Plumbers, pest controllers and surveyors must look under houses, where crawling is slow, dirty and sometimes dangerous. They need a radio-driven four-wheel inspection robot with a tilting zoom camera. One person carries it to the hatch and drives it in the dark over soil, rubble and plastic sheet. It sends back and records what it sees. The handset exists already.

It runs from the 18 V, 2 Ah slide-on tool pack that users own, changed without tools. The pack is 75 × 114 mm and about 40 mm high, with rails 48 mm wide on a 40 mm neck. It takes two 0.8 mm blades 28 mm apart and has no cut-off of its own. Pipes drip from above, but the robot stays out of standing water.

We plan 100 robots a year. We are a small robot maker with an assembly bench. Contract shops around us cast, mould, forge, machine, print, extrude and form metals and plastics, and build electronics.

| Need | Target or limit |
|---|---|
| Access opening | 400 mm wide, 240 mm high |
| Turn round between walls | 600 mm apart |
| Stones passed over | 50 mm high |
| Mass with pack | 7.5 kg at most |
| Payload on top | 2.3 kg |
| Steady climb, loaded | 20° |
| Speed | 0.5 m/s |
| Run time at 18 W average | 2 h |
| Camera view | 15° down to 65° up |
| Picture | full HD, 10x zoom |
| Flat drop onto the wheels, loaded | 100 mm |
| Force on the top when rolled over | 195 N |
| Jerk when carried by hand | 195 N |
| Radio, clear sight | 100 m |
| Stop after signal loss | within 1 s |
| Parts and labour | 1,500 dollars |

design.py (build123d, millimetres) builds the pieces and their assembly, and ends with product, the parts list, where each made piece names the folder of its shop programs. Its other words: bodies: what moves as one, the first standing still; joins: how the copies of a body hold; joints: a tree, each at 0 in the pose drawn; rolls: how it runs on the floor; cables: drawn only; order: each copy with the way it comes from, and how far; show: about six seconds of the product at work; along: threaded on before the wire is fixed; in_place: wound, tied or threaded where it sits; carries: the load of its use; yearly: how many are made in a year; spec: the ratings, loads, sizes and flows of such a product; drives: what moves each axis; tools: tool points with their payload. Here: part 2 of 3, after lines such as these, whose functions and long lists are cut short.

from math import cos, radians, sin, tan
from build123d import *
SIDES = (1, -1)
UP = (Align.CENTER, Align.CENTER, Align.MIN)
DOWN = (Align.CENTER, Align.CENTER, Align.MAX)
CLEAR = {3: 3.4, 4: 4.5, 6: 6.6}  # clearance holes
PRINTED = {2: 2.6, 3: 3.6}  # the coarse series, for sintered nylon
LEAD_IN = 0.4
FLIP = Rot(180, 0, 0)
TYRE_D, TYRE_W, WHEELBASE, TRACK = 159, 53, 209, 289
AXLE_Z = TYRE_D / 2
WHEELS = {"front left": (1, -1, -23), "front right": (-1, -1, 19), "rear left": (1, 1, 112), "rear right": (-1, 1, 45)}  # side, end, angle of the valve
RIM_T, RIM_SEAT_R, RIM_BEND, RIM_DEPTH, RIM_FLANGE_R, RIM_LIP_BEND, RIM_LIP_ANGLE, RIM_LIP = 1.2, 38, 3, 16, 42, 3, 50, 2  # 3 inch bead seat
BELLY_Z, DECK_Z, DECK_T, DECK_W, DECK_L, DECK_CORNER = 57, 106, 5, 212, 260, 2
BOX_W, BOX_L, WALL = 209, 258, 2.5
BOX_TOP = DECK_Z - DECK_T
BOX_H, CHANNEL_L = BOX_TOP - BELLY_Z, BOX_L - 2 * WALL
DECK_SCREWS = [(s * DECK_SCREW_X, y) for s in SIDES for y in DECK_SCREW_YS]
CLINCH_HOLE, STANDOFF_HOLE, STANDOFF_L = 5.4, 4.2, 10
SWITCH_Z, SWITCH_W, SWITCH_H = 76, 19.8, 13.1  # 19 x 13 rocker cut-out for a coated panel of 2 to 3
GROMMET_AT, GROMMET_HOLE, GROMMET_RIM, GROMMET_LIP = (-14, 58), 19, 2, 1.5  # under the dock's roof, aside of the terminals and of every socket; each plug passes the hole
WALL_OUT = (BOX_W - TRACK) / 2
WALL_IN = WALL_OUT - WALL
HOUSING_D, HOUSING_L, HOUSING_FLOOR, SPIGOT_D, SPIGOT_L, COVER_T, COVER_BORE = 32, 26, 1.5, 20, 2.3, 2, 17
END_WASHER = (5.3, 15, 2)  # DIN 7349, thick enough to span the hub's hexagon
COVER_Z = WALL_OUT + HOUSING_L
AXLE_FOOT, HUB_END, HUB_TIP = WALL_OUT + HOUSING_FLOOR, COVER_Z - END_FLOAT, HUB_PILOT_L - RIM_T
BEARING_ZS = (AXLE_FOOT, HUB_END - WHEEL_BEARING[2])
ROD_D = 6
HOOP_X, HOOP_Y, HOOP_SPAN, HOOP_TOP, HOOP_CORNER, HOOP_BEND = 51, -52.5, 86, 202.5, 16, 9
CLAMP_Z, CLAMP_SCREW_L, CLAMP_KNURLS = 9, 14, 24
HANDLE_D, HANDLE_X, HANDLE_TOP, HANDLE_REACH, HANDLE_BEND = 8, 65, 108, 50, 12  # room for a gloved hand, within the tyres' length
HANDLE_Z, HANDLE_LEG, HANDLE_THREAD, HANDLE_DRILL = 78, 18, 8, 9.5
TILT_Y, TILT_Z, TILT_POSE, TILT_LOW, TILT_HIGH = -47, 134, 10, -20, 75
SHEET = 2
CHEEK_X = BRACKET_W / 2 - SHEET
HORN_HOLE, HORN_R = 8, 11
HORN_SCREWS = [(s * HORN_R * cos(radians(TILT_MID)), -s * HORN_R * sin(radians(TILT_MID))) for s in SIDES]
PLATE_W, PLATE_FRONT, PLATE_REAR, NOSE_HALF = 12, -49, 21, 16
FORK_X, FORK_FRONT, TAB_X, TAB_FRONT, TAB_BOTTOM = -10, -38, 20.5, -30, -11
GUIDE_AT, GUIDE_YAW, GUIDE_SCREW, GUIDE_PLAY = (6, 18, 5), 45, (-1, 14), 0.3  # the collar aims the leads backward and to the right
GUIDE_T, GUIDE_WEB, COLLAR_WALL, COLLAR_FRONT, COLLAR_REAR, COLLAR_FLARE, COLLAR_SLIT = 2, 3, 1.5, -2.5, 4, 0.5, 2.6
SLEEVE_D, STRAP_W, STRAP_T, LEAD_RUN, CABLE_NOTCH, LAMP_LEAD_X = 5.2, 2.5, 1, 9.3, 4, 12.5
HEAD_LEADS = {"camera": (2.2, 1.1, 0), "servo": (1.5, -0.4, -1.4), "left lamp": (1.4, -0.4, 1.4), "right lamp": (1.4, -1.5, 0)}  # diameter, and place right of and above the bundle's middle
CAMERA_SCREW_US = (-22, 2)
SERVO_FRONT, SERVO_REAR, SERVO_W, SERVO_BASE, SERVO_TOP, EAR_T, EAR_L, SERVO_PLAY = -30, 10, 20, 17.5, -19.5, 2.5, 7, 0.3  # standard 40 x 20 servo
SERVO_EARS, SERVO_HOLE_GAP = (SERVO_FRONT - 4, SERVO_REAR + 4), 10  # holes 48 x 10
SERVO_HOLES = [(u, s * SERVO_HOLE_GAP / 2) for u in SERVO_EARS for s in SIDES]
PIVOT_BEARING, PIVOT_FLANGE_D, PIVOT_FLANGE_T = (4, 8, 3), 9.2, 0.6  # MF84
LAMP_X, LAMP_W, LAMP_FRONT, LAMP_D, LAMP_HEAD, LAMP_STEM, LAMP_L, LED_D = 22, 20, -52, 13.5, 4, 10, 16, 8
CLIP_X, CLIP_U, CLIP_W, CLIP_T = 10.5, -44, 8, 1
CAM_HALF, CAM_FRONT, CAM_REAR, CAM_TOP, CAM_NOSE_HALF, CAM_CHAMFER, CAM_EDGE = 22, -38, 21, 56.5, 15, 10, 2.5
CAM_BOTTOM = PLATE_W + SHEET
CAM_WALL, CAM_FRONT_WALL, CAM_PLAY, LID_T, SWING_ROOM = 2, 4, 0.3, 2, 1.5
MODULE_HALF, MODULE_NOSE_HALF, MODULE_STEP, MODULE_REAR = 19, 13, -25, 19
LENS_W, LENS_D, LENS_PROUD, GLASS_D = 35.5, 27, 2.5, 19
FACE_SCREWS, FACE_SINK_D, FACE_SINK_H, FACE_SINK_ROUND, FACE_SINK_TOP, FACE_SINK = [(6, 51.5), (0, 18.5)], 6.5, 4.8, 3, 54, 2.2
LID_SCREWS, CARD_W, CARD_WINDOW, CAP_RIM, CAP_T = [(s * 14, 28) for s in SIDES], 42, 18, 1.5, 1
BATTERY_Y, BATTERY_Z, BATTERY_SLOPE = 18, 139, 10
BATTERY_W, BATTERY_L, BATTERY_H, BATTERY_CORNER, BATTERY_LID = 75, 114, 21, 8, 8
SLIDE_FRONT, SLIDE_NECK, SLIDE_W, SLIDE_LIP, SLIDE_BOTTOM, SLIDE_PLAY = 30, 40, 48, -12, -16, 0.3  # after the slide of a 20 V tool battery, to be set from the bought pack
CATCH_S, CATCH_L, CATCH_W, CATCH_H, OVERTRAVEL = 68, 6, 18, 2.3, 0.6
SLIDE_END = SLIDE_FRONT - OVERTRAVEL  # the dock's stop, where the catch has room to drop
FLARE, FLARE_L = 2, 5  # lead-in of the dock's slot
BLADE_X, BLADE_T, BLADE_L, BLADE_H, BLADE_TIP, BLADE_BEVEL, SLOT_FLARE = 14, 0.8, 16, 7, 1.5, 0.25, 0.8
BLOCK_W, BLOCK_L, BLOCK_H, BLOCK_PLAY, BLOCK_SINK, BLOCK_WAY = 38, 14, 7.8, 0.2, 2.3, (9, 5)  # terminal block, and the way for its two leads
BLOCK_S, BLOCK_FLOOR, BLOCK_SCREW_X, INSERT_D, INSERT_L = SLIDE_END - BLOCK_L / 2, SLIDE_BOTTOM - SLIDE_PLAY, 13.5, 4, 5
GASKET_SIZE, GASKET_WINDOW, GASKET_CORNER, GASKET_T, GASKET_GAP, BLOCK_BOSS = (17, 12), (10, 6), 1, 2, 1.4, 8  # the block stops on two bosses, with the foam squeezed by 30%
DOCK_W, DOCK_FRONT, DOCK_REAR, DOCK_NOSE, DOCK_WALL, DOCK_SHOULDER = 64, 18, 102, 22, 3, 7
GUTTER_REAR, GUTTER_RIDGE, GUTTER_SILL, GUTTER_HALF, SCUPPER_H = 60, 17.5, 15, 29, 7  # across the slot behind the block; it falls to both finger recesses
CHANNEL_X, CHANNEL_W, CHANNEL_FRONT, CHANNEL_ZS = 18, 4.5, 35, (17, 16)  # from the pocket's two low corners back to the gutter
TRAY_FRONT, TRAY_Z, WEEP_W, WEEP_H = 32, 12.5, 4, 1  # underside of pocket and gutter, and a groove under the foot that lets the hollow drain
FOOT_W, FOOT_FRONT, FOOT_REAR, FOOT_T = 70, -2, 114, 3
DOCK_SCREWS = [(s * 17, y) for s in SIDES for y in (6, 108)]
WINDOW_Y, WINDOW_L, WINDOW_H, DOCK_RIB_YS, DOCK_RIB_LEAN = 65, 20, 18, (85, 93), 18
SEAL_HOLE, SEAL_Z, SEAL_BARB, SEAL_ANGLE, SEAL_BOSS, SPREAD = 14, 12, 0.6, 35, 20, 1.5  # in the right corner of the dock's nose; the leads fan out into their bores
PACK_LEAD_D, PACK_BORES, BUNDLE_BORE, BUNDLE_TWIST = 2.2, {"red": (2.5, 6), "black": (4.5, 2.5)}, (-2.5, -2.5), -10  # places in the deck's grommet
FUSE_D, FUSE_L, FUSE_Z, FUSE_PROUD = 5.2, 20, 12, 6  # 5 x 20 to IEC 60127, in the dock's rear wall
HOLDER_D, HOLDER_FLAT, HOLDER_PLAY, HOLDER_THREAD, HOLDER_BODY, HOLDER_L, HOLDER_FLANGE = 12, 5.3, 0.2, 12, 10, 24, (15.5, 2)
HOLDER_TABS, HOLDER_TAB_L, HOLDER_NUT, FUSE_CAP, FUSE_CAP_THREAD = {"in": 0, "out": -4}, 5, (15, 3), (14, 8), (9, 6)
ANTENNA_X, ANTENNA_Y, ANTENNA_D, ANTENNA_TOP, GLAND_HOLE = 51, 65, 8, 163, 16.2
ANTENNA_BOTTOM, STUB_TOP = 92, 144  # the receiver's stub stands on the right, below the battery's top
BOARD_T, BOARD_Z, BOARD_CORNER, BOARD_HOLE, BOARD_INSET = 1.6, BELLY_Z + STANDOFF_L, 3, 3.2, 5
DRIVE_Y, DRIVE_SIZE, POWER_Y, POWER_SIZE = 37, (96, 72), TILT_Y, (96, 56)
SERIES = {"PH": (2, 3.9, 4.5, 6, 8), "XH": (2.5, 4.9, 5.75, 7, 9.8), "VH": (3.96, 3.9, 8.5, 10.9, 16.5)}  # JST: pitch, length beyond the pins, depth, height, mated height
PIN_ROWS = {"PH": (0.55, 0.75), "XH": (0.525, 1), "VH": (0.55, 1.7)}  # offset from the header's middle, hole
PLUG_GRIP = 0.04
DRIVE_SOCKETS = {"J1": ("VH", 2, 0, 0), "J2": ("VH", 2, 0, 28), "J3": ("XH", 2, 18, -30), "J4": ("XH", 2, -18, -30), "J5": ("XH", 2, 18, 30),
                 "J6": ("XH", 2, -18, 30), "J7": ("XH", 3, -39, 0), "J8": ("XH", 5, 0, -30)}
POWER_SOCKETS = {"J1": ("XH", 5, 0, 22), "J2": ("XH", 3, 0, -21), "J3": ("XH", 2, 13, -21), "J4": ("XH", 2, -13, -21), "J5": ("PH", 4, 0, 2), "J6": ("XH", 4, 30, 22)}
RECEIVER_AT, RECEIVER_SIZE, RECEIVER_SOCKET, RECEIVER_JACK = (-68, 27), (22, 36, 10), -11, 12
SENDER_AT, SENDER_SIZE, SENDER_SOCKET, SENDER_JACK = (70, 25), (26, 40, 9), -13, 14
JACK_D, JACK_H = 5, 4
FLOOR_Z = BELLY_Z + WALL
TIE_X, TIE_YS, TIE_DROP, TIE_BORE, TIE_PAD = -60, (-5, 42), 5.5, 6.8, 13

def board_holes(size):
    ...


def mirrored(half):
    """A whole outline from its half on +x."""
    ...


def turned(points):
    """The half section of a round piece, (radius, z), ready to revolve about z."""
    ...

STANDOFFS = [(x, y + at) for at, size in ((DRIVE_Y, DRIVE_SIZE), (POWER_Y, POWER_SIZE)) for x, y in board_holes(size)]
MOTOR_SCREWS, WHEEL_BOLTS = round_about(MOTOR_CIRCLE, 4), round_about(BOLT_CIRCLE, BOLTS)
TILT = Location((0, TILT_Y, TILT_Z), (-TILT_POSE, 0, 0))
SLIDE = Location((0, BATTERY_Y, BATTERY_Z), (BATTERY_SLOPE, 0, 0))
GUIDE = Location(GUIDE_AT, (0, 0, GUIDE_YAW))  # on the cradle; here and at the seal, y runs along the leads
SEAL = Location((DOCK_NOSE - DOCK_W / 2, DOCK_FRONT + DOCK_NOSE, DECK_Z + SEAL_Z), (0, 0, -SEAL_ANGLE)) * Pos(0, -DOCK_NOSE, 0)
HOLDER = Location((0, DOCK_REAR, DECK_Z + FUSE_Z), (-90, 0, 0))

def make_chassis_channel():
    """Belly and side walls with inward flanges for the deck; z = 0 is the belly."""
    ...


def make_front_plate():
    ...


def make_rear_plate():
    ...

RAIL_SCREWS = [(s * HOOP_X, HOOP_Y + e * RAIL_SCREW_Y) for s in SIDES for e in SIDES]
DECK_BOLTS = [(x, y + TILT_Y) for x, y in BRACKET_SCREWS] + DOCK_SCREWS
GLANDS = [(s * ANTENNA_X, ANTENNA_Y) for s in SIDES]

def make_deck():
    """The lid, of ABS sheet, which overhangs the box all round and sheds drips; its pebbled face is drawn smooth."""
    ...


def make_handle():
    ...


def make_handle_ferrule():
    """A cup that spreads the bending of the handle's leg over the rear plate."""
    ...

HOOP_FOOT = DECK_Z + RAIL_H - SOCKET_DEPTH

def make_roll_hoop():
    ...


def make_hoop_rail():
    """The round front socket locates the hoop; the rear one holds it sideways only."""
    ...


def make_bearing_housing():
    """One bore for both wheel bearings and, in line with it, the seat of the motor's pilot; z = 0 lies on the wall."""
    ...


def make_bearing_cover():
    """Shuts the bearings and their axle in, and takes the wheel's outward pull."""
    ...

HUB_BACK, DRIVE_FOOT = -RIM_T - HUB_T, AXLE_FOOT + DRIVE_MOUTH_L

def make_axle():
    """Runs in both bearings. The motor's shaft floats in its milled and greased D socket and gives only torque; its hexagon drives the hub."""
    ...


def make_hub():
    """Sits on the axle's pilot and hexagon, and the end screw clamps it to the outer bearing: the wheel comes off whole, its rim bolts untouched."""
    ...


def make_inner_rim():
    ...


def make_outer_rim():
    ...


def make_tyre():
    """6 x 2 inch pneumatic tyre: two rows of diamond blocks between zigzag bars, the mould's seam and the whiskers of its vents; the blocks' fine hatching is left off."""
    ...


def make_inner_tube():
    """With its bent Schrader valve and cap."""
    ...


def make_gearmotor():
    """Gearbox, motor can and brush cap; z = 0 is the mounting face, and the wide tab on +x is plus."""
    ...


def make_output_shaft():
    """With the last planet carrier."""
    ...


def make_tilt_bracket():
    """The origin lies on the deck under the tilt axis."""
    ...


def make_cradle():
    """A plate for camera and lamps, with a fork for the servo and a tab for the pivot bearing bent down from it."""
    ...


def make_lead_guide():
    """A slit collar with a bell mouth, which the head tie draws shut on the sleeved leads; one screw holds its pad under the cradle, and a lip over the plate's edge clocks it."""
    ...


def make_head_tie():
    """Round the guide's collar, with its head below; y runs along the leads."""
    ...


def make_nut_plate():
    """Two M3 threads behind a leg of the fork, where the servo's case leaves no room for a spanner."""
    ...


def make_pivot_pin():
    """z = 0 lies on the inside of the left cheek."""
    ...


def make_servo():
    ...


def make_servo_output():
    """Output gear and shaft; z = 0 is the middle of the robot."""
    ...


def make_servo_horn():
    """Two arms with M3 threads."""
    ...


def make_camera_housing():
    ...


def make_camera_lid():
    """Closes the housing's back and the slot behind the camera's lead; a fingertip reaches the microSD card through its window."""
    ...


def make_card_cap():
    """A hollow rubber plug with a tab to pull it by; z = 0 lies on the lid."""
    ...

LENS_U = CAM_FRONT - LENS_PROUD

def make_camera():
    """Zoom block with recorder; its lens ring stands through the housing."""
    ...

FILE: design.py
def make_lens(diameter, thickness, crown):
    with BuildPart() as lens:
        with BuildSketch(Plane.XZ):
            with BuildLine():
                Polyline((0, thickness + crown), (0, 0), (diameter / 2, 0), (diameter / 2, thickness))
                TangentArc((0, thickness + crown), (diameter / 2, thickness), tangent=(1, 0))
            make_face()
        revolve(axis=Axis.Z)
    return lens.part


def make_lamp():
    """z = 0 is its face."""
    with BuildPart() as lamp:
        revolve(turned([(0, -1.5), (LED_D / 2, -1.5), (LED_D / 2, 0), (LAMP_D / 2 - 1.2, 0), (LAMP_D / 2, -1.2), (LAMP_D / 2, -LAMP_HEAD), (LAMP_STEM / 2, -LAMP_HEAD),
                        (LAMP_STEM / 2, -LAMP_L), (0, -LAMP_L)]), Axis.Z)
    return lamp.part


def make_lamp_clip():
    """P-clip, which leads the lamp's heat into the cradle; the origin is under its screw hole."""
    reach, r = LAMP_X - CLIP_X, LAMP_STEM / 2
    with BuildPart() as clip:
        with BuildSketch(Plane.XZ):
            with Locations((reach, r + CLIP_T)):
                Circle(r + CLIP_T)
            with Locations((-CLIP_W / 2, 0)):
                Rectangle(reach + CLIP_W / 2, 2 * CLIP_T, align=Align.MIN)
            with Locations((reach, r + CLIP_T)):
                Circle(r, mode=Mode.SUBTRACT)
        extrude(amount=CLIP_W / 2, both=True)
        fillet(clip.edges().filter_by(Axis.Z).group_by(Axis.X)[0], 3)
        Hole(CLEAR[3] / 2)
    return clip.part


# ---------------------------------------------------------------- battery and dock

def battery_plan(inset=0):
    with BuildSketch() as plan:
        with Locations((0, BATTERY_L / 2)):
            RectangleRounded(BATTERY_W - 2 * inset, BATTERY_L - 2 * inset, BATTERY_CORNER - inset)
    return plan.sketch


GAUGE_W, GAUGE_PROUD, GAUGE_TOP, GAUGE_BOTTOM = 28, 2.5, 6, -8
BOSS_D, BOSS_H, BOSSES = 8, 13, [(s * 19, 1.5) for s in SIDES]
HEEL_RIBS, HEEL_PITCH, HEEL_RIB_W, BROW_W, BROW_H = 7, 8, 6, 18, 4
LATCH_W, LATCH_FRONT, LATCH_TOP, LATCH_BOTTOM = 28, 92, -5, -19


def gauge_block():
    with BuildPart() as block:
        with BuildSketch(Plane.XZ.offset(GAUGE_PROUD)) as face:
            Polygon(*mirrored([(GAUGE_W / 2 + 2, GAUGE_BOTTOM), (GAUGE_W / 2 + 2, -1), (GAUGE_W / 2 - 3, GAUGE_TOP)]), align=None)
            fillet(face.vertices(), 2)
        extrude(amount=-2 * GAUGE_PROUD)
    return block.part


def make_battery_base():
    """The shell that holds the cells; the pack lies upside down."""
    with BuildPart() as base:
        with BuildSketch(Plane.YZ) as side:  # rounded toe and sloping heel
            Polygon((0, -BATTERY_H), (BATTERY_L, -BATTERY_H), (BATTERY_L, BATTERY_H - 9), (BATTERY_L - 16, BATTERY_H), (0, BATTERY_H), align=None)
            fillet(side.vertices().filter_by_position(Axis.Y, 0, BATTERY_H + 1), BATTERY_CORNER + 1)
        extrude(amount=BATTERY_W / 2, both=True)
        fillet(base.faces().filter_by(Axis.X).edges(), BATTERY_CORNER)
        split(bisect_by=Plane.XY)
        with BuildSketch(Plane.YZ) as rib:
            Polygon((BATTERY_L - 21, BATTERY_H - 1), (BATTERY_L - 4, BATTERY_H - 9), (BATTERY_L - 3, BATTERY_H - 5), (BATTERY_L - 13, BATTERY_H + 1), (BATTERY_L - 19, BATTERY_H + 0.5), align=None)
        ribs = extrude(rib.sketch, amount=HEEL_RIB_W / 2, both=True, mode=Mode.PRIVATE)
        with GridLocations(HEEL_PITCH, 1, HEEL_RIBS, 1):
            add(ribs)
        with Locations((0, BATTERY_L - 31, BATTERY_H)), GridLocations(HEEL_PITCH, 1, HEEL_RIBS - 1, 1):  # grooves from the rating plate to the ribs
            Box(1, 28, 0.8, mode=Mode.SUBTRACT)
        with BuildSketch(Plane.YZ):  # brow over the gauge
            Polygon((-GAUGE_PROUD, GAUGE_TOP), (1, GAUGE_TOP), (1, GAUGE_TOP + BROW_H + 1), (0, GAUGE_TOP + BROW_H), align=None)
        extrude(amount=BROW_W / 2, both=True)
        with Locations((0, 40, BATTERY_H)):  # recess of the rating plate
            Box(56, 54, 1.2, mode=Mode.SUBTRACT)
        with Locations((0, 80, BATTERY_H)):  # slot
            Box(48, 12, 6, mode=Mode.SUBTRACT)
        with Locations((0, 5, BATTERY_H)), GridLocations(8, 1, 7, 1):  # grooves in the toe
            Box(1, 15, 1.4, mode=Mode.SUBTRACT)
        with Locations(*((x, y, 8) for x, y in BOSSES)):  # screw wells
            Cylinder(BOSS_D / 2 - 0.4, BATTERY_H, align=UP, mode=Mode.SUBTRACT)
        with Locations(*BOSSES):
            Cylinder(BOSS_D / 2, BOSS_H, align=UP)
        with BuildSketch(Plane.XY.offset(BOSS_H)):  # the heads of the shells' screws
            with Locations(*BOSSES):
                Circle(2.9)
                Circle(2.3, mode=Mode.SUBTRACT)
                RegularPolygon(1.2, 6)
        extrude(amount=-1.2, mode=Mode.SUBTRACT)
        with Locations(*((s * 12, 3, 16) for s in SIDES)):  # vents in the toe
            Box(3, 3, BATTERY_H, align=UP, mode=Mode.SUBTRACT)
        with Locations(*((s * 27, 0, 9) for s in SIDES)):
            Box(4, 2, 1.2, mode=Mode.SUBTRACT)
        for s in SIDES:
            with BuildSketch(Plane.YZ.offset(s * BATTERY_W / 2)):  # side panel and finger grip
                Polygon((12, 1.5), (82, 1.5), (80, 12), (16, 12), align=None)
                with Locations((95, 6)):
                    RectangleRounded(18, 8, 3)
            extrude(amount=-s * 0.8, mode=Mode.SUBTRACT)
        add(gauge_block(), mode=Mode.SUBTRACT)
    return base.part


def slide_section(play):
    return mirrored([(SLIDE_W / 2 + play, SLIDE_BOTTOM - play), (SLIDE_W / 2 + play, SLIDE_LIP + play), (SLIDE_NECK / 2 + play, SLIDE_LIP + play), (SLIDE_NECK / 2 + play, -1)])


def make_battery_gauge(keys=True):
    with BuildPart() as gauge:
        with BuildSketch(Plane.XZ.offset(GAUGE_PROUD)):
            with Locations((0, -1.5)):
                RectangleRounded(GAUGE_W - 5, 9, 1.5)
        extrude(amount=-1)
        if keys:
            with BuildSketch(Plane.XZ.offset(GAUGE_PROUD)):  # three bars and the button
                with Locations((6, -1.5)), GridLocations(2.5, 1, 3, 1):
                    Rectangle(1.5, 4.5)
                with Locations((-6, -1.5)):
                    Circle(2.5)
            extrude(amount=-0.4, mode=Mode.SUBTRACT)
    return gauge.part


def make_battery_latch():
    """Sprung button with the catch that drops into the dock."""
    with BuildPart() as latch:
        with BuildSketch(Plane.YZ):
            Polygon((CATCH_S, SLIDE_BOTTOM), (CATCH_S + CATCH_L - 1, SLIDE_BOTTOM - CATCH_H), (CATCH_S + CATCH_L, SLIDE_BOTTOM - CATCH_H), (CATCH_S + CATCH_L, SLIDE_BOTTOM + 1),
                    (LATCH_FRONT + 8, SLIDE_BOTTOM + 1), (LATCH_FRONT + 8, SLIDE_BOTTOM + 3), (CATCH_S, SLIDE_BOTTOM + 3), align=None)
        extrude(amount=CATCH_W / 2, both=True)
        with BuildSketch(Plane.YZ):
            Polygon((LATCH_FRONT + 6, LATCH_BOTTOM - 1), (BATTERY_L - 8, LATCH_BOTTOM - 1), (BATTERY_L - 1, LATCH_TOP - 3), (LATCH_FRONT + 6, LATCH_TOP - 3), align=None)
        extrude(amount=LATCH_W / 2, both=True)
    return latch.part


def make_battery_top():
    """The shell with the slide rails, the contacts and the charge gauge."""
    with BuildPart() as top:
        extrude(battery_plan(), amount=-BATTERY_LID)
        fillet(top.edges().group_by(Axis.Z)[0], 3)
        add(gauge_block())
        with Locations(*BOSSES):
            Cylinder(BOSS_D / 2, BATTERY_LID, align=DOWN)
        with BuildSketch(Plane.XZ.offset(-SLIDE_FRONT)):
            Polygon(*slide_section(0), align=None)
        extrude(amount=SLIDE_FRONT - LATCH_FRONT)
        with BuildSketch(Plane.YZ):
            Polygon((LATCH_FRONT, LATCH_BOTTOM), (BATTERY_L - 10, LATCH_BOTTOM), (BATTERY_L - 1, -4), (LATCH_FRONT, -4), align=None)
        extrude(amount=SLIDE_W / 2 + 4, both=True)
        with BuildSketch(Plane.XY.offset(SLIDE_BOTTOM)):  # sprung contacts behind flared mouths
            with Locations(*((s * BLADE_X, SLIDE_FRONT) for s in SIDES)):
                Polygon(*mirrored([(BLADE_T / 2 + SLOT_FLARE, 0), (BLADE_T / 2, 4 * SLOT_FLARE), (BLADE_T / 2, BLADE_L + 2)]), align=None)
        extrude(amount=BLADE_H + 0.7, mode=Mode.SUBTRACT)
        add(make_battery_gauge(keys=False), mode=Mode.SUBTRACT)
        add(make_battery_latch(), mode=Mode.SUBTRACT)
    return top.part


DOCK_SLIDE = Pos(0, 0, -DECK_Z) * SLIDE


def make_battery_dock():
    """A hollow wedge on a foot plate, which roofs the fuse and the deck's only cable hole, and sheds what runs down its slot; the origin lies on the middle of the deck."""
    def plan(inset):
        with BuildSketch() as sketch:
            with Locations((0, (DOCK_FRONT + DOCK_REAR) / 2)):
                Rectangle(DOCK_W - 2 * inset, DOCK_REAR - DOCK_FRONT - 2 * inset)
            fillet(sketch.vertices().group_by(Axis.Y)[0], DOCK_NOSE - inset)
            fillet(sketch.vertices().group_by(Axis.Y)[-1], 8 - inset)
        return sketch.sketch

    at_h = lambda h: Plane(DOCK_SLIDE * Pos(0, 0, h))
    at_s = lambda along: Plane(DOCK_SLIDE * Plane.XZ.offset(-along).location)
    mouth = (DOCK_REAR - BATTERY_Y + SLIDE_BOTTOM * sin(radians(BATTERY_SLOPE))) / cos(radians(BATTERY_SLOPE))
    level = lambda y, h: BATTERY_Z - DECK_Z + (y - BATTERY_Y) * tan(radians(BATTERY_SLOPE)) + h / cos(radians(BATTERY_SLOPE))
    ceiling, tray_rear, top, seal = SLIDE_BOTTOM - CATCH_H - DOCK_WALL, GUTTER_REAR + DOCK_WALL, BATTERY_Z - DECK_Z + 20, Pos(0, 0, -DECK_Z) * SEAL * Rot(90, 0, 0)
    with BuildPart() as flare:
        for along, play in ((mouth - FLARE_L, SLIDE_PLAY), (mouth, SLIDE_PLAY + FLARE), (BATTERY_L, SLIDE_PLAY + FLARE)):
            with BuildSketch(at_s(along)):
                Polygon(*slide_section(play), align=None)
        loft(ruled=True)
    with BuildPart() as room:
        extrude(plan(2 * DOCK_WALL), amount=BATTERY_Z - DECK_Z + 10)
        split(bisect_by=at_h(-BATTERY_LID - 2), keep=Keep.BOTTOM)
        with BuildSketch(Plane.YZ):
            Polygon((TRAY_FRONT, top), (TRAY_FRONT, TRAY_Z + DOCK_WALL), (TRAY_FRONT + DOCK_WALL, TRAY_Z), (tray_rear, TRAY_Z),
                    *((y, level(y, ceiling)) for y in (tray_rear, DOCK_REAR)), (DOCK_REAR, top), align=None)
        extrude(amount=DOCK_W, both=True, mode=Mode.SUBTRACT)
    with BuildPart() as drains:
        slot, scupper, brim = SLIDE_W / 2 + SLIDE_PLAY, GUTTER_SILL + SCUPPER_H, level(GUTTER_REAR, BLOCK_FLOOR) + 1
        with BuildSketch(Plane.XZ.offset(-GUTTER_REAR)):
            Polygon(*mirrored([(0, GUTTER_RIDGE), (GUTTER_HALF, GUTTER_SILL), (GUTTER_HALF, scupper), (slot, scupper), (slot, brim)]), align=None)
        extrude(amount=BLOCK_L)
        split(bisect_by=at_s(SLIDE_END), keep=Keep.BOTTOM)
        ends = CHANNEL_FRONT, CHANNEL_FRONT + BLOCK_L + DOCK_WALL
        for s in SIDES:
            with BuildSketch(Plane.YZ.offset(s * CHANNEL_X)):
                Polygon(*zip(ends, CHANNEL_ZS), *((y, level(y, BLOCK_FLOOR)) for y in reversed(ends)), align=None)
            extrude(amount=s * CHANNEL_W)
    with BuildPart() as dock:
        with BuildSketch(Plane.YZ) as side:  # sloping top, with a rounded shoulder under the battery's toe
            Polygon((DOCK_FRONT, 0), (DOCK_REAR, 0), *((y, level(y, -BATTERY_LID)) for y in (DOCK_REAR, DOCK_FRONT)), align=None)
            fillet(side.vertices().group_by(Axis.X)[0].sort_by(Axis.Y)[-1], DOCK_SHOULDER)
        extrude(amount=DOCK_W, both=True)
        extrude(plan(0), amount=top, mode=Mode.INTERSECT)
        with BuildSketch():
            with Locations((0, (FOOT_FRONT + FOOT_REAR) / 2)):
                RectangleRounded(FOOT_W, FOOT_REAR - FOOT_FRONT, 8)
        extrude(amount=FOOT_T)
        with BuildSketch(Plane.XZ.offset(-DOCK_FRONT - DOCK_NOSE)):  # flared foot
            Polygon(*mirrored([(FOOT_W / 2, FOOT_T), (DOCK_W / 2, 2.5 * FOOT_T)]), align=None)
        extrude(amount=DOCK_FRONT + DOCK_NOSE - DOCK_REAR + 8)
        for s in SIDES:
            with BuildSketch(Plane.YZ.offset(s * FOOT_W / 2)):  # finger recess
                with Locations((WINDOW_Y, FOOT_T + 2 + WINDOW_H / 2)):
                    RectangleRounded(WINDOW_L, WINDOW_H, 4)
            extrude(amount=-s * ((FOOT_W - DOCK_W) / 2 + DOCK_WALL + 1), mode=Mode.SUBTRACT)
            with Locations(*(Location((s * DOCK_W / 2, y, FOOT_T), (DOCK_RIB_LEAN, 0, 0)) for y in DOCK_RIB_YS)):
                Box(3, 3, 32, align=UP)
        with Locations(seal):
            Cylinder(SEAL_BOSS / 2, 2 * DOCK_WALL, align=DOWN)
        add(room.part, mode=Mode.SUBTRACT)
        with BuildSketch(at_s(SLIDE_END)):
            Polygon(*slide_section(SLIDE_PLAY), align=None)
        extrude(amount=-BATTERY_L, mode=Mode.SUBTRACT)
        add(flare.part, mode=Mode.SUBTRACT)
        with Locations(seal * Pos(0, 0, -2 * DOCK_WALL) * FLIP):  # for the seal of the camera's leads
            Cylinder(SEAL_HOLE / 2, 2 * DOCK_WALL, align=DOWN, mode=Mode.SUBTRACT)
            Cylinder(SEAL_HOLE / 2 + 2 * SEAL_BARB, DOCK_WALL, align=UP, mode=Mode.SUBTRACT)
        with BuildSketch(Plane(Pos(0, 0, -DECK_Z) * HOLDER)):  # the flat keeps the fuse holder from turning
            Circle(HOLDER_D / 2 + HOLDER_PLAY)
            with Locations((HOLDER_FLAT + HOLDER_PLAY, 0)):
                Rectangle(HOLDER_D, HOLDER_D, align=(Align.MIN, Align.CENTER), mode=Mode.SUBTRACT)
        extrude(amount=-2 * DOCK_WALL, mode=Mode.SUBTRACT)
        with Locations((-FOOT_W / 2, WINDOW_Y + WINDOW_L, 0)):
            Box(FOOT_W / 2, WEEP_W, WEEP_H, align=(Align.MIN, Align.CENTER, Align.MIN), mode=Mode.SUBTRACT)
        with Locations(DOCK_SLIDE):
            with Locations((0, CATCH_S + CATCH_L, SLIDE_BOTTOM)):
                for width, length in ((CATCH_W + 2, CATCH_L + 2), (WEEP_W, CATCH_S - SLIDE_END)):  # the catch's pocket, and its drain to the gutter
                    Box(width, length, CATCH_H + 1, align=(Align.CENTER, Align.MAX, Align.MAX), mode=Mode.SUBTRACT)
            with Locations((0, BLOCK_S, BLOCK_FLOOR)):  # the terminal block's pocket
                with Locations((0, 0, -GASKET_GAP)):
                    Box(BLOCK_W + 2 * BLOCK_PLAY, BLOCK_L + 2 * BLOCK_PLAY, BATTERY_H, align=UP, mode=Mode.SUBTRACT)
                Box(*BLOCK_WAY, 2 * INSERT_L, align=DOWN, mode=Mode.SUBTRACT)
                with GridLocations(2 * BLOCK_SCREW_X, 1, 2, 1):
                    Cylinder(BLOCK_BOSS / 2, GASKET_GAP, align=DOWN)
                    Cylinder(INSERT_D / 2, INSERT_L + 1, align=DOWN, mode=Mode.SUBTRACT)
        add(drains.part, mode=Mode.SUBTRACT)
        with Locations(*DOCK_SCREWS):
            Hole(PRINTED[3] / 2, 2 * FOOT_T)
    return dock.part


def make_block_gasket():
    """Closed-cell EPDM foam with a sticky back; it seals the leads' way under the terminal block."""
    with BuildPart() as gasket:
        with BuildSketch():
            RectangleRounded(*GASKET_SIZE, GASKET_CORNER)
            RectangleRounded(*GASKET_WINDOW, GASKET_CORNER, mode=Mode.SUBTRACT)
        extrude(amount=GASKET_T)
    return gasket.part


def make_terminal_block():
    """Sold for this family of packs with its blades and its two leads moulded in; the origin is the middle of its underside."""
    with BuildPart() as block:
        Box(BLOCK_W, BLOCK_L, BLOCK_H, align=UP)
        chamfer(block.edges().group_by(Axis.Z)[0], LEAD_IN)
        with Locations(*((s * BLOCK_SCREW_X, 0, BLOCK_H) for s in SIDES)):
            CounterBoreHole(CLEAR[3] / 2, 3.1, BLOCK_SINK)
        for s in SIDES:
            add(Pos(s * BLADE_X, BLOCK_L / 2, SLIDE_PLAY) * make_dock_contact(), mode=Mode.SUBTRACT)
    return block.part


def make_dock_contact():
    """One of the terminal block's blades, its tip bevelled on all four sides; y = 0 is the block's face."""
    root, knee = -3, BLADE_L - BLADE_TIP
    with BuildPart() as contact:
        with BuildSketch():
            Polygon(*mirrored([(BLADE_T / 2, root), (BLADE_T / 2, knee), (BLADE_T / 2 - BLADE_BEVEL, BLADE_L)]), align=None)
        extrude(amount=BLADE_H)
        with BuildSketch(Plane.YZ):
            Polygon((root, 0), (knee, 0), (BLADE_L, BLADE_TIP), (BLADE_L, BLADE_H - BLADE_TIP), (knee, BLADE_H), (root, BLADE_H), align=None)
        extrude(amount=BLADE_T, both=True, mode=Mode.INTERSECT)
    return contact.part


# ---------------------------------------------------------------- boards and bought electrics

def make_board(size, sockets):
    with BuildPart() as board:
        with BuildSketch():
            RectangleRounded(*size, BOARD_CORNER)
            with Locations(*board_holes(size)):
                Circle(BOARD_HOLE / 2, mode=Mode.SUBTRACT)
            for series, poles, x, y in sockets.values():
                with Locations((x, y + PIN_ROWS[series][0])), GridLocations(SERIES[series][0], 1, poles, 1):
                    Circle(PIN_ROWS[series][1] / 2, mode=Mode.SUBTRACT)
        extrude(amount=BOARD_T)
    return board.part


def make_drive_board():
    """Switch loop, branch fuses, four H-bridges, low-battery cut-off, regulator, controller and lamp switch."""
    return make_board(DRIVE_SIZE, DRIVE_SOCKETS)


def make_power_board():
    """6 V and 12 V converters and the filter for the video."""
    return make_board(POWER_SIZE, POWER_SOCKETS)


def make_plug(series, poles, grip=PLUG_GRIP):
    pitch, beyond, depth, high, mated = SERIES[series]
    with BuildPart() as plug:
        with Locations((0, 0, 2)):
            Box((poles - 1) * pitch + beyond - 1.6 + grip, depth - 1.6 + grip, mated - 2, align=UP)
        with Locations((0, -depth / 2, 3)):  # key
            Box(1.5, 1, mated - 3, align=(Align.CENTER, Align.MIN, Align.MIN))
    return plug.part


def make_socket(series, poles):
    pitch, beyond, depth, high, mated = SERIES[series]
    with BuildPart() as socket:
        Box((poles - 1) * pitch + beyond, depth, high, align=UP)
        add(make_plug(series, poles, 0), mode=Mode.SUBTRACT)
    return socket.part


def make_receiver():
    with BuildPart() as receiver:
        Box(*RECEIVER_SIZE, align=UP)
        fillet(receiver.edges().filter_by(Axis.Z), 2)
        with Locations((0, RECEIVER_JACK, RECEIVER_SIZE[2])):
            Cylinder(JACK_D / 2, JACK_H, align=UP)
    return receiver.part


def make_video_sender():
    width, length, high = SENDER_SIZE
    with BuildPart() as sender:
        Box(*SENDER_SIZE, align=UP)
        with Locations((0, 0, high)), GridLocations(4, 1, 6, 1):
            Box(2, length / 2 - 4, 3, align=DOWN, mode=Mode.SUBTRACT)
        with Locations((0, SENDER_JACK, high)):
            Cylinder(JACK_D / 2, JACK_H, align=UP)
    return sender.part


def make_antenna(top):
    with BuildPart() as antenna:
        Cylinder(ANTENNA_D / 2, top - ANTENNA_BOTTOM, align=UP)
        fillet(antenna.edges().sort_by(Axis.Z)[-1], 3)
    return antenna.part


def hexagon(across_flats, low, high):
    with BuildPart() as prism:
        with BuildSketch(Plane.XY.offset(low)):
            RegularPolygon(across_flats / 2, 6, major_radius=False)
        extrude(amount=high - low)
        r, c = across_flats / 2, across_flats * 0.06
        revolve(turned([(0, low), (r - 0.05, low), (1.2 * r, low + c), (1.2 * r, high - c), (r - 0.05, high), (0, high)]), Axis.Z, mode=Mode.INTERSECT)
    return prism.part


def make_gland():
    """M16 x 1.5, with its dome nut."""
    with BuildPart() as gland:
        revolve(turned([(0, -11), (8, -11), (8, 16), (9, 16), (9, 18), (8, 20), (6, 21), (0, 21)]), Axis.Z)
        add(hexagon(19, 0, 4.5))
        add(hexagon(19, 7.5, 17))
        Hole(ANTENNA_D / 2)
    return gland.part

def make_grommet(hole, panel, bores):
    """For a hole in a panel of that thickness, slit to bores of (diameter, x, y) that close round the leads; the barb is the lip that goes through."""
    neck, lip, barb = hole / 2, hole / 2 + GROMMET_RIM, SEAL_BARB
    with BuildPart() as grommet:
        revolve(turned([(0, -GROMMET_LIP), (neck + barb - 1, -GROMMET_LIP), (neck + barb, 0), (neck, 0), (neck, panel), (lip, panel), (lip - 1, panel + GROMMET_LIP), (0, panel + GROMMET_LIP)]), Axis.Z)
        for diameter, x, y in bores:
            with Locations((x, y)):
                Hole(diameter / 2)
    return grommet.part


def make_cable_tie():
    """On its self-adhesive mount; z = 0 is the face that it sticks to."""
    with BuildPart() as tie:
        Box(TIE_PAD, TIE_PAD, 1, align=DOWN)
        Box(6, 6, TIE_DROP - TIE_BORE / 2 - 0.5, align=DOWN)
        with BuildSketch(Plane.YZ):
            with Locations((0, -TIE_DROP)):
                Circle(TIE_BORE / 2 + 1)
                Circle(TIE_BORE / 2, mode=Mode.SUBTRACT)
        extrude(amount=STRAP_W / 2, both=True)
    return tie.part


def make_fuse_holder():
    """With its sealing washer; z = 0 lies on the dock's wall, and the battery feeds the middle tab, which is the deep contact."""
    (flange, high), (thread, deep), r, c = HOLDER_FLANGE, FUSE_CAP_THREAD, HOLDER_D / 2, LEAD_IN
    with BuildPart() as holder:
        revolve(turned([(0, -HOLDER_L), (HOLDER_BODY / 2, -HOLDER_L), (HOLDER_BODY / 2, -HOLDER_THREAD), (r - c, -HOLDER_THREAD), (r, c - HOLDER_THREAD), (r, 0), (flange / 2, 0), (flange / 2, high),
                        (thread / 2, high), (thread / 2, high - deep - 1), (FUSE_D / 2 + 0.1, high - deep - 1), (FUSE_D / 2 + 0.1, FUSE_PROUD - FUSE_L), (0, FUSE_PROUD - FUSE_L)]), Axis.Z)
        with Locations((HOLDER_FLAT, 0, 0)):
            Box(HOLDER_D, HOLDER_D, HOLDER_THREAD, align=(Align.MIN, Align.CENTER, Align.MAX), mode=Mode.SUBTRACT)
        with Locations(*((x, 0, -HOLDER_L) for x in HOLDER_TABS.values())):
            Box(0.5, 4.8, HOLDER_TAB_L, align=DOWN)
    return holder.part


def make_fuse_cap():
    """Screws in by hand on its O-ring and carries the fuse; z = 0 lies on the holder's flange."""
    (grip, high), (thread, deep), seat = FUSE_CAP, FUSE_CAP_THREAD, FUSE_PROUD - HOLDER_FLANGE[1]
    with BuildPart() as cap:
        revolve(turned([(FUSE_D / 2, -deep), (thread / 2, -deep), (thread / 2, 0), (grip / 2, 0), (grip / 2, high - 1), (grip / 2 - 1, high), (0, high), (0, seat), (FUSE_D / 2, seat)]), Axis.Z)
        with PolarLocations(grip / 2 + 0.3, 12):
            Cylinder(0.8, high, align=UP, mode=Mode.SUBTRACT)
    return cap.part


def make_fuse():
    """z = 0 is its outer end."""
    r, cap = FUSE_D / 2, FUSE_L / 4
    with BuildPart() as fuse:
        revolve(turned([(0, 0), (r, 0), (r, -cap), (r - 0.3, -cap), (r - 0.3, cap - FUSE_L), (r, cap - FUSE_L), (r, -FUSE_L), (0, -FUSE_L)]), Axis.Z)
    return fuse.part


def make_switch():
    with BuildPart() as switch:
        Box(21, 15, 2, align=UP)
        Box(19, 12.7, 11, align=DOWN)
        with BuildSketch(Plane.XZ):
            Polygon((-8.3, 2), (8.3, 2), (8.3, 5), (0, 3), (-8.3, 3), align=None)
            Polygon(*mirrored([(9.5, -7), (10.4, -WALL), (9.5, -WALL + 0.01)]), align=None)
        extrude(amount=5, both=True)
        with Locations(*((s * 3.5, 0, -11) for s in SIDES)):
            Box(0.8, 4.8, 6, align=DOWN)
    return switch.part


# ---------------------------------------------------------------- standard parts

def make_screw(kind, d, length):
    """z = 0 is the face that bears on the work; for countersunk screws, the top."""
    r, key = d / 2, {"ISO4762": 0.8, "ISO7380": 0.64, "ISO10642": 0.625}.get(kind, 0) * d
    shank = [(0, -length), (0.78 * r, -length), (r, 0.12 * d - length)]
    head = {"ISO4762": [(r, 0), (0.85 * d, 0), (0.85 * d, 0.9 * d), (0.77 * d, d)] if d > 2 else [(r, 0), (1.9, 0), (1.9, 1.8), (1.75, 2)],
            "ISO7380": [(r, 0), (0.95 * d, 0), (0.95 * d, 0.08 * d), (0.86 * d, 0.24 * d), (0.65 * d, 0.43 * d), (0.39 * d, 0.55 * d)],
            "ISO7045": [(r, 0), (0.8 * d + 0.4, 0), (0.8 * d + 0.4, 0.36 * d), (0.75 * d, 0.65 * d), (0.53 * d, 0.8 * d)],
            "ISO10642": [(r, -0.62 * d), (1.12 * d, 0)], "ISO4017": [(r, 0)]}[kind]
    top = head[-1][1]
    with BuildPart() as screw:
        revolve(turned([*shank, *head, (0, top)]), Axis.Z)
        if kind == "ISO4017":
            add(hexagon(*{4: (7, 0, 2.8), 6: (10, 0, 4)}[d]))
        else:
            with BuildSketch(Plane.XY.offset(top)):
                if key:
                    RegularPolygon(key / 2, 6, major_radius=False)
                else:
                    Rectangle(0.9 * d, 0.22 * d)
                    Rectangle(0.22 * d, 0.9 * d)
            extrude(amount=-0.42 * d, mode=Mode.SUBTRACT)
    return screw.part


def make_hoop_screw():
    """Its head is knurled."""
    with BuildPart() as screw:
        add(make_screw("ISO4762", 5, CLAMP_SCREW_L))
        with Locations((0, 0, 1)), PolarLocations(0.85 * 5 + 0.15, CLAMP_KNURLS):
            Cylinder(0.3, 4, align=UP, mode=Mode.SUBTRACT)
    return screw.part


def make_nut(d, across_flats, high, collar=0):
    with BuildPart() as nut:
        add(hexagon(across_flats, 0, high))
        if collar:
            Cylinder(0.46 * across_flats, high + collar, align=UP)
        Hole(d / 2)
    return nut.part


def make_ring(bore, *steps):
    """Washers, bearing rings and clinch parts: a bore through steps of (diameter, from z, to z)."""
    with BuildPart() as ring:
        for diameter, low, high in steps:
            with Locations((0, 0, low)):
                Cylinder(diameter / 2, high - low, align=UP)
        Hole(bore / 2)
    return ring.part


def make_card():
    with BuildPart() as card:
        Box(11, 15, 1, align=(Align.CENTER, Align.MIN, Align.CENTER))
    return card.part


# ---------------------------------------------------------------- places

def facing(point, way, x_dir=None):
    return Plane(point, x_dir=x_dir, z_dir=way).location


AXLES = [facing((side * TRACK / 2, end * WHEELBASE / 2, AXLE_Z), (side, 0, 0), (0, side, 0)) for side, end, _ in WHEELS.values()]
RIMS = [axle * Rot(0, 0, angle) for axle, (_, _, angle) in zip(AXLES, WHEELS.values())]
MOTORS = [axle * Location((0, 0, WALL_IN), (0, 0, 90 - 90 * end)) for axle, (_, end, _) in zip(AXLES, WHEELS.values())]
BLOCK = SLIDE * Pos(0, BLOCK_S, BLOCK_FLOOR)
SEAL_BORES = [(d, SPREAD * a, SPREAD * b) for d, a, b in HEAD_LEADS.values()]
GROMMET_BORES = [*((d, Vector(BUNDLE_BORE) + Vector(a, b).rotate(Axis.Z, BUNDLE_TWIST)) for d, a, b in SEAL_BORES), *((PACK_LEAD_D, Vector(at)) for at in PACK_BORES.values())]
ON_CHEEKS = {s: facing((s * CHEEK_X, TILT_Y, TILT_Z), (-s, 0, 0), (0, *HORN_SCREWS[0])) for s in SIDES}
LAMPS = [TILT * facing((s * LAMP_X, LAMP_FRONT, LAMP_W), (0, -1, 0)) for s in SIDES]
CLIPS = [TILT * Location((s * CLIP_X, CLIP_U, CAM_BOTTOM), (0, 0, 90 - 90 * s)) for s in SIDES]
PIVOT = TILT * facing((TAB_X + PIVOT_FLANGE_T, 0, 0), (-1, 0, 0))
CONNECTORS = {**{f"drive {ref}": (series, poles, Vector(x, y + DRIVE_Y, BOARD_Z + BOARD_T)) for ref, (series, poles, x, y) in DRIVE_SOCKETS.items()},
              **{f"power {ref}": (series, poles, Vector(x, y + POWER_Y, BOARD_Z + BOARD_T)) for ref, (series, poles, x, y) in POWER_SOCKETS.items()},
              "receiver": ("XH", 3, Vector(RECEIVER_AT[0], RECEIVER_AT[1] + RECEIVER_SOCKET, FLOOR_Z + RECEIVER_SIZE[2])),
              "sender": ("XH", 4, Vector(SENDER_AT[0], SENDER_AT[1] + SENDER_SOCKET, FLOOR_Z + SENDER_SIZE[2]))}
KINDS = {("VH", 2): "Power", ("XH", 2): "Two-pole", ("XH", 3): "Three-pole", ("XH", 4): "Four-pole", ("XH", 5): "Five-pole", ("PH", 4): "Small four-pole"}


def connectors(make, *kind):
    piece = make(*kind)
    return [Pos(at) * piece for series, poles, at in CONNECTORS.values() if (series, poles) == kind]


if __name__ == "__main__":
    tyre, tube, inner_rim, outer_rim, hub = make_tyre(), make_inner_tube(), make_inner_rim(), make_outer_rim(), make_hub()
    gearmotor, output_shaft, housing, cover, stub_axle = make_gearmotor(), make_output_shaft(), make_bearing_housing(), make_bearing_cover(), make_axle()
    outer_ring, inner_ring = make_ring(12.95, (19, 0, 5)), make_ring(10, (12.9, 0, 5))
    rail, hoop, contact, gland, gland_nut = make_hoop_rail(), make_roll_hoop(), make_dock_contact(), make_gland(), make_nut(16, 20, 5)
    ferrule, nut_plate, tie = make_handle_ferrule(), make_nut_plate(), make_cable_tie()
    lamp, led, clip = make_lamp(), make_lens(LED_D, 1.5, 0.6), make_lamp_clip()
    clinch_nut, standoff = make_ring(4, (CLINCH_HOLE, -0.9, 0), (7.9, 0, 2)), make_ring(3, (STANDOFF_HOLE, 0, STANDOFF_L))
    m3_washer, m4_washer, m6_washer = make_ring(3.2, (7, 0, 0.5)), make_ring(4.3, (9, 0, 0.8)), make_ring(6.4, (12, 0, 1.6))
    end_washer, insert = make_ring(END_WASHER[0], (END_WASHER[1], 0, END_WASHER[2])), make_ring(3, (INSERT_D, -INSERT_L, 0))
    lock_nut, wheel_nut = make_nut(3, 5.5, 2.4, 1.6), make_nut(6, 10, 5.2)
    wheel_bolt, end_screw, clamp_screw = make_screw("ISO4017", 6, 16), make_screw("ISO4762", 5, 16), make_hoop_screw()
    deck_screw, rail_screw, handle_screw = make_screw("ISO10642", 4, 12), make_screw("ISO7380", 4, 16), make_screw("ISO4017", 4, 12)
    motor_screw, deck_bolt, medium_screw, short_screw = make_screw("ISO4762", 3, 35), make_screw("ISO7380", 3, 14), make_screw("ISO7380", 3, 8), make_screw("ISO7380", 3, 6)
    cheek_screw, clip_screw, small_screw, block_screw = make_screw("ISO7045", 3, 6), make_screw("ISO7045", 3, 10), make_screw("ISO7045", 2, 8), make_screw("ISO7380", 3, 10)
    assembly = Compound(children=[
        Pos(0, 0, BELLY_Z) * make_chassis_channel(),  # Chassis channel-1
        Location((0, -CHANNEL_L / 2, BELLY_Z), (90, 0, 0)) * make_front_plate(),  # Front plate-1
        Location((0, BOX_L / 2, BELLY_Z), (90, 0, 0)) * make_rear_plate(),  # Rear plate-1
        *[Pos(x, y, BOX_TOP - WALL) * FLIP * clinch_nut for x, y in DECK_SCREWS],  # Clinch nut
        *[Pos(x, y, BELLY_Z) * standoff for x, y in STANDOFFS],  # Standoff
        Pos(0, BOX_L / 2, HANDLE_Z) * make_handle(),  # Handle-1
        *[facing((s * HANDLE_X, BOX_L / 2, HANDLE_Z), (0, 1, 0)) * ferrule for s in SIDES],  # Handle ferrule
        *[facing((s * HANDLE_X, CHANNEL_L / 2, HANDLE_Z), (0, -1, 0)) * m4_washer for s in SIDES],  # Handle washer
        *[facing((s * HANDLE_X, CHANNEL_L / 2 - 0.8, HANDLE_Z), (0, -1, 0), (0, 0, 1)) * handle_screw for s in SIDES],  # Handle screw
        Location((0, BOX_L / 2, SWITCH_Z), (-90, 0, 0)) * make_switch(),  # Switch-1
        Pos(0, 0, BOX_TOP) * make_deck(),  # Deck-1
        *[Pos(x, y, DECK_Z) * deck_screw for x, y in DECK_SCREWS],  # Deck screw
        Pos(*GROMMET_AT, DECK_Z) * FLIP * make_grommet(GROMMET_HOLE, DECK_T, [(d, at.X, -at.Y) for d, at in GROMMET_BORES]),  # Grommet-1
        *[Pos(TIE_X, y, BOX_TOP) * tie for y in TIE_YS],  # Cable tie

        *[place * gearmotor for place in MOTORS],  # Gearmotor
        *[place * Pos(0, 0, WALL_IN) * output_shaft for place in RIMS],  # Output shaft
        *[axle * Pos(0, 0, WALL_OUT) * housing for axle in AXLES],  # Bearing housing
        *[axle * Pos(0, 0, COVER_Z) * cover for axle in AXLES],  # Bearing cover
        *[axle * Pos(x, y, COVER_Z + COVER_T) * motor_screw for axle in AXLES for x, y in MOTOR_SCREWS],  # Motor screw
        *[axle * Pos(0, 0, z) * outer_ring for axle in AXLES for z in BEARING_ZS],  # Wheel bearing outer ring
        *[axle * Pos(0, 0, z) * inner_ring for axle in AXLES for z in BEARING_ZS],  # Wheel bearing inner ring
        *[place * stub_axle for place in RIMS],  # Axle
        *[place * hub for place in RIMS],  # Hub
        *[place * Pos(0, 0, HUB_TIP) * end_washer for place in RIMS],  # End washer
        *[place * Pos(0, 0, HUB_TIP + END_WASHER[2]) * end_screw for place in RIMS],  # End screw
        *[place * FLIP * inner_rim for place in RIMS],  # Inner rim
        *[place * outer_rim for place in RIMS],  # Outer rim
        *[place * tyre for place in RIMS],  # Tyre
        *[place * tube for place in RIMS],  # Inner tube
        *[place * Pos(x, y, HUB_BACK) * FLIP * wheel_bolt for place in RIMS for x, y in WHEEL_BOLTS],  # Wheel bolt
        *[place * Pos(x, y, RIM_T) * m6_washer for place in RIMS for x, y in WHEEL_BOLTS],  # Wheel washer
        *[place * Pos(x, y, RIM_T + 1.6) * wheel_nut for place in RIMS for x, y in WHEEL_BOLTS],  # Wheel nut

        *[Pos(s * HOOP_X, HOOP_Y, DECK_Z) * rail for s in SIDES],  # Hoop rail
        *[Pos(x, y, BOX_TOP - 0.8) * m4_washer for x, y in RAIL_SCREWS],  # Rail washer
        *[Pos(x, y, BOX_TOP - 0.8) * FLIP * rail_screw for x, y in RAIL_SCREWS],  # Rail screw
        *[Pos(s * HOOP_X, HOOP_Y, HOOP_FOOT) * hoop for s in SIDES],  # Roll hoop
        *[facing((s * HOOP_X, HOOP_Y - (HOOP_SPAN + ROD_D) / 2 - CLAMP_SCREW_L, DECK_Z + CLAMP_Z), (0, -1, 0)) * clamp_screw for s in SIDES],  # Hoop screw

        Pos(0, TILT_Y, DECK_Z) * make_tilt_bracket(),  # Tilt bracket-1
        *[Pos(x, y, DECK_Z + (FOOT_T if (x, y) in DOCK_SCREWS else SHEET)) * deck_bolt for x, y in DECK_BOLTS],  # Deck bolt
        *[Pos(x, y, BOX_TOP - 0.5) * m3_washer for x, y in DECK_BOLTS],  # Deck washer
        *[Pos(x, y, BOX_TOP - 0.5) * FLIP * lock_nut for x, y in DECK_BOLTS],  # Lock nut
        TILT * make_cradle(),  # Cradle-1
        TILT * make_servo(),  # Servo-1
        TILT * make_lead_guide(),  # Lead guide-1
        TILT * Pos(*GUIDE_SCREW, PLATE_W - GUIDE_T) * FLIP * block_screw,  # Guide screw-1
        TILT * GUIDE * make_head_tie(),  # Head tie-1
        ON_CHEEKS[-1] * Pos(0, 0, CHEEK_X) * FLIP * make_servo_output(),  # Servo output-1
        ON_CHEEKS[-1] * Pos(0, 0, CHEEK_X) * FLIP * make_servo_horn(),  # Servo horn-1
        ON_CHEEKS[-1] * FLIP * short_screw,  # Horn screw-1
        *[TILT * facing((FORK_X - EAR_T, u, w), (-1, 0, 0)) * medium_screw for u, w in SERVO_HOLES],  # Servo screw
        *[TILT * facing((FORK_X + SHEET, u, 0), (1, 0, 0), (0, 0, 1)) * nut_plate for u in SERVO_EARS],  # Nut plate
        ON_CHEEKS[1] * make_pivot_pin(),  # Pivot pin-1
        PIVOT * make_ring(5.25, (PIVOT_FLANGE_D, 0, PIVOT_FLANGE_T), (PIVOT_BEARING[1], 0, PIVOT_BEARING[2])),  # Pivot bearing outer ring-1
        PIVOT * make_ring(PIVOT_BEARING[0], (5.2, 0, PIVOT_BEARING[2])),  # Pivot bearing inner ring-1
        *[place * Pos(s * HORN_R, 0, -SHEET - 0.5) * m3_washer for place in ON_CHEEKS.values() for s in SIDES],  # Cheek washer
        *[place * Pos(s * HORN_R, 0, -SHEET - 1) * m3_washer for place in ON_CHEEKS.values() for s in SIDES],  # Cheek spring washer
        *[place * Pos(s * HORN_R, 0, -SHEET - 1) * FLIP * cheek_screw for place in ON_CHEEKS.values() for s in SIDES],  # Cheek screw
        TILT * make_camera_housing(),  # Camera housing-1
        TILT * make_camera_lid(),  # Camera lid-1
        TILT * facing((0, CAM_REAR + LID_T, CARD_W), (0, 1, 0), (1, 0, 0)) * make_card_cap(),  # Card cap-1
        TILT * make_camera(),  # Camera-1
        TILT * facing((0, LENS_U + 4, LENS_W), (0, -1, 0)) * make_lens(GLASS_D, 1.5, 1.5),  # Camera lens-1
        TILT * Pos(0, MODULE_REAR - 12, CARD_W) * make_card(),  # Memory card-1
        TILT * facing((FACE_SCREWS[0][0], CAM_FRONT + FACE_SINK, FACE_SCREWS[0][1]), (0, -1, 0)) * make_screw("ISO4762", 2, 6),  # Upper face screw-1
        TILT * facing((FACE_SCREWS[1][0], CAM_FRONT, FACE_SCREWS[1][1]), (0, -1, 0)) * small_screw,  # Lower face screw-1
        *[TILT * facing((x, CAM_REAR + LID_T, w), (0, 1, 0)) * small_screw for x, w in LID_SCREWS],  # Lid screw
        *[TILT * Pos(0, u, PLATE_W) * FLIP * medium_screw for u in CAMERA_SCREW_US],  # Camera screw
        *[place * lamp for place in LAMPS],  # Lamp body
        *[place * Pos(0, 0, -1.5) * led for place in LAMPS],  # Lamp LED
        *[place * clip for place in CLIPS],  # Lamp clip
        *[place * Pos(0, 0, 2 * CLIP_T) * clip_screw for place in CLIPS],  # Clip screw
        *[place * Pos(0, 0, -SHEET) * FLIP * lock_nut for place in CLIPS],  # Clip nut

        Pos(0, 0, DECK_Z) * make_battery_dock(),  # Battery dock-1
        SEAL * Location((0, 2 * DOCK_WALL, 0), (90, 0, 0)) * make_grommet(SEAL_HOLE, 2 * DOCK_WALL, SEAL_BORES),  # Lead seal-1
        HOLDER * make_fuse_holder(),  # Fuse holder-1
        HOLDER * Pos(0, 0, -2 * DOCK_WALL) * FLIP * make_nut(HOLDER_D, *HOLDER_NUT),  # Fuse holder nut-1
        HOLDER * Pos(0, 0, HOLDER_FLANGE[1]) * make_fuse_cap(),  # Fuse cap-1
        HOLDER * Pos(0, 0, FUSE_PROUD) * make_fuse(),  # Fuse-1
        BLOCK * Pos(0, 0, -GASKET_GAP) * make_block_gasket(),  # Block gasket-1
        BLOCK * make_terminal_block(),  # Terminal block-1
        *[BLOCK * Pos(s * BLADE_X, BLOCK_L / 2, SLIDE_PLAY) * contact for s in SIDES],  # Dock contact
        *[BLOCK * Pos(s * BLOCK_SCREW_X, 0, 0) * insert for s in SIDES],  # Dock insert
        *[BLOCK * Pos(s * BLOCK_SCREW_X, 0, BLOCK_H - BLOCK_SINK) * block_screw for s in SIDES],  # Block screw
        SLIDE * make_battery_base(),  # Battery base-1
        SLIDE * make_battery_top(),  # Battery top-1
        SLIDE * make_battery_gauge(),  # Battery gauge-1
        SLIDE * make_battery_latch(),  # Battery latch-1
        *[Location((x, y, DECK_Z), (0, 0, 15)) * gland for x, y in GLANDS],  # Gland
        *[Pos(x, y, BOX_TOP) * FLIP * gland_nut for x, y in GLANDS],  # Gland nut
        Pos(*GLANDS[0], ANTENNA_BOTTOM) * make_antenna(ANTENNA_TOP),  # Antenna-1
        Pos(*GLANDS[1], ANTENNA_BOTTOM) * make_antenna(STUB_TOP),  # Stub antenna-1

        Pos(0, DRIVE_Y, BOARD_Z) * make_drive_board(),  # Drive board-1
        Pos(0, POWER_Y, BOARD_Z) * make_power_board(),  # Power board-1
        *[Pos(x, y, BOARD_Z + BOARD_T) * short_screw for x, y in STANDOFFS],  # Board screw
        Pos(*RECEIVER_AT, FLOOR_Z) * make_receiver(),  # Receiver-1
        Pos(*SENDER_AT, FLOOR_Z) * make_video_sender(),  # Video transmitter-1
        *connectors(make_socket, "VH", 2),  # Power socket
        *connectors(make_plug, "VH", 2),  # Power plug
        *connectors(make_socket, "XH", 2),  # Two-pole socket
        *connectors(make_plug, "XH", 2),  # Two-pole plug
        *connectors(make_socket, "XH", 3),  # Three-pole socket
        *connectors(make_plug, "XH", 3),  # Three-pole plug
        *connectors(make_socket, "XH", 4),  # Four-pole socket
        *connectors(make_plug, "XH", 4),  # Four-pole plug
        *connectors(make_socket, "XH", 5),  # Five-pole socket
        *connectors(make_plug, "XH", 5),  # Five-pole plug
        *connectors(make_socket, "PH", 4),  # Small four-pole socket
        *connectors(make_plug, "PH", 4),  # Small four-pole plug
    ])


# ---------------------------------------------------------------- harness

def copies(name, count, first=1):
    return [f"{name}-{k}" for k in range(first, first + count)]


def connector(key, part):
    """The copy of the socket or plug at one of CONNECTORS."""
    kind = CONNECTORS[key][:2]
    return f"{KINDS[kind]} {part}-{[k for k, c in CONNECTORS.items() if c[:2] == kind].index(key) + 1}"


def pole(key, number=None):
    """Where a wire leaves a plug."""
    series, poles, at = CONNECTORS[key]
    return at + Vector(0 if number is None else (number - (poles + 1) / 2) * SERIES[series][0], 0, SERIES[series][4])


def run(corners, bend, aside=(0, 0, 0)):
    """Points and directions along these corners, for a lead that starts aside of them and keeps its place in the bundle."""
    corners, aside = [Vector(c) for c in corners], Vector(aside)
    ways = [(b - a).normalized() for a, b in zip(corners, corners[1:])]
    points = [(corners[0] + aside, ways[0])]
    for corner, a, b in zip(corners[1:], ways, ways[1:]):
        back = bend * tan(radians(a.get_angle(b)) / 2)
        points.append((corner - a * back + aside, a))
        aside = aside.rotate(Axis((0, 0, 0), a.cross(b)), a.get_angle(b))
        points.append((corner + b * back + aside, b))
    points.append((corners[-1] + aside, ways[-1]))
    return points


def on(body, points):
    return [[body, list(p), list(w)] for k, (p, w) in enumerate(points) if k == 0 or (p - points[k - 1][0]).length > 0.5]


def lead(d, colour, *corners):
    return {"d": d, "finish": f"{colour} plastic", "through": on("frame", run(corners, 3.2 * d))}


def over(start, end, z):
    """Corners of a lead that rises from one plug and comes down on another."""
    return [start, (start.X, start.Y, z), (end.X, end.Y, z), end]


def cradle_point(x, u, w):
    return (TILT * Pos(x, u, w)).position


def service_loop(tie, reach, back, high):
    """Corners from a tie out and back to above a point, so that the deck can be tipped up with its leads plugged in."""
    return [(-reach, tie.Y, tie.Z), (-reach, back.Y, high), (back.X, back.Y, high)]


def spot(place, x, along, z):
    """A point and a direction for a lead, at a place whose y runs along it."""
    return (place * Pos(x, along, z)).position, Plane(place).y_dir


TIE_Z, GAP_W, BUNDLE_BEND, OVER_Z, UNDER_Z = BOX_TOP - TIE_DROP, (SERVO_W / 2 + PLATE_W) / 2, 8.7, DECK_Z + 8.5, BOX_TOP - 10.5
BUNDLE_X, BUNDLE_Y, _ = Vector(GROMMET_AT) + Vector(BUNDLE_BORE)
# The free loop is 78 long from the head tie to the seal, and bows out to the right. From -20 to 75 degrees it bends no tighter than R17,
# which is over 7.5 diameters of its thickest lead, and stays clear of cradle, camera, bracket and deck
BOW_IN, BOW_OUT, SLEEVE_END = Location((-7, 25, 4.5), (0, 0, 72)), Location((-33, 4, 120), (-16, 0, -13)), -6
INTO_BOX = [*(spot(SEAL, 0, along, 0)[0] for along in (-GROMMET_LIP, 10)), (BUNDLE_X, TRAY_FRONT + 5, OVER_Z - 1),
            *((BUNDLE_X, BUNDLE_Y, z) for z in (OVER_Z + 2, UNDER_Z)), (TIE_X + 16, TIE_YS[0], TIE_Z), (TIE_X, TIE_YS[0], TIE_Z)]


def free_loop(a, b):
    return on("camera", [spot(TILT * BOW_IN, a, 0, b)]) + on("frame", [spot(BOW_OUT, a, 0, b), spot(SEAL, a, SLEEVE_END, b)])


def head_lead(name, colour, key, corners, reach, high):
    """Fast on the cradle as far as the guide, then in the sleeved loop, which takes up the tilt; seal and grommet grip it, and nothing slides."""
    d, a, b = HEAD_LEADS[name]
    fast = run([*(cradle_point(*c) for c in corners), spot(TILT * GUIDE, a, 0, b)[0]], 3.2 * d)
    inside = run(INTO_BOX, BUNDLE_BEND, spot(SEAL, SPREAD * a, 0, SPREAD * b)[0] - SEAL.position)
    deck_tie = inside[-1][0]
    return {"d": d, "finish": f"{colour} plastic",
            "through": on("camera", fast) + free_loop(a, b) + on("frame", inside + run([deck_tie, *service_loop(deck_tie, reach, pole(key), high), pole(key)], 3.2 * d))}


def before_guide(name, back, w=None):
    """A corner on the lead's line into the collar, or above or below that line at w."""
    x, u, level = spot(GUIDE, HEAD_LEADS[name][1], -back, HEAD_LEADS[name][2])[0]
    return x, u, level if w is None else w


def lamp_corners(s, name, *across):
    """Down behind the lamp and inward, clear of the cheek, along the gap between servo and plate, and down into the collar."""
    turn = SERVO_FRONT - 1.5
    return [(s * LAMP_X, LAMP_FRONT + LAMP_L, LAMP_W), (s * LAMP_X, turn, LAMP_W), (s * LAMP_X, turn, GAP_W), (s * LAMP_LEAD_X, turn, GAP_W),
            *across, before_guide(name, LEAD_RUN + 5, GAP_W), before_guide(name, LEAD_RUN - 1, GAP_W), before_guide(name, 3)]


LOOM_Z, COAX_Z = 91, 82
SENDER_COAX = Vector(SENDER_AT[0], SENDER_AT[1] + SENDER_JACK, FLOOR_Z + SENDER_SIZE[2] + JACK_H)
RECEIVER_COAX = Vector(RECEIVER_AT[0], RECEIVER_AT[1] + RECEIVER_JACK, FLOOR_Z + RECEIVER_SIZE[2] + JACK_H)
cables = []
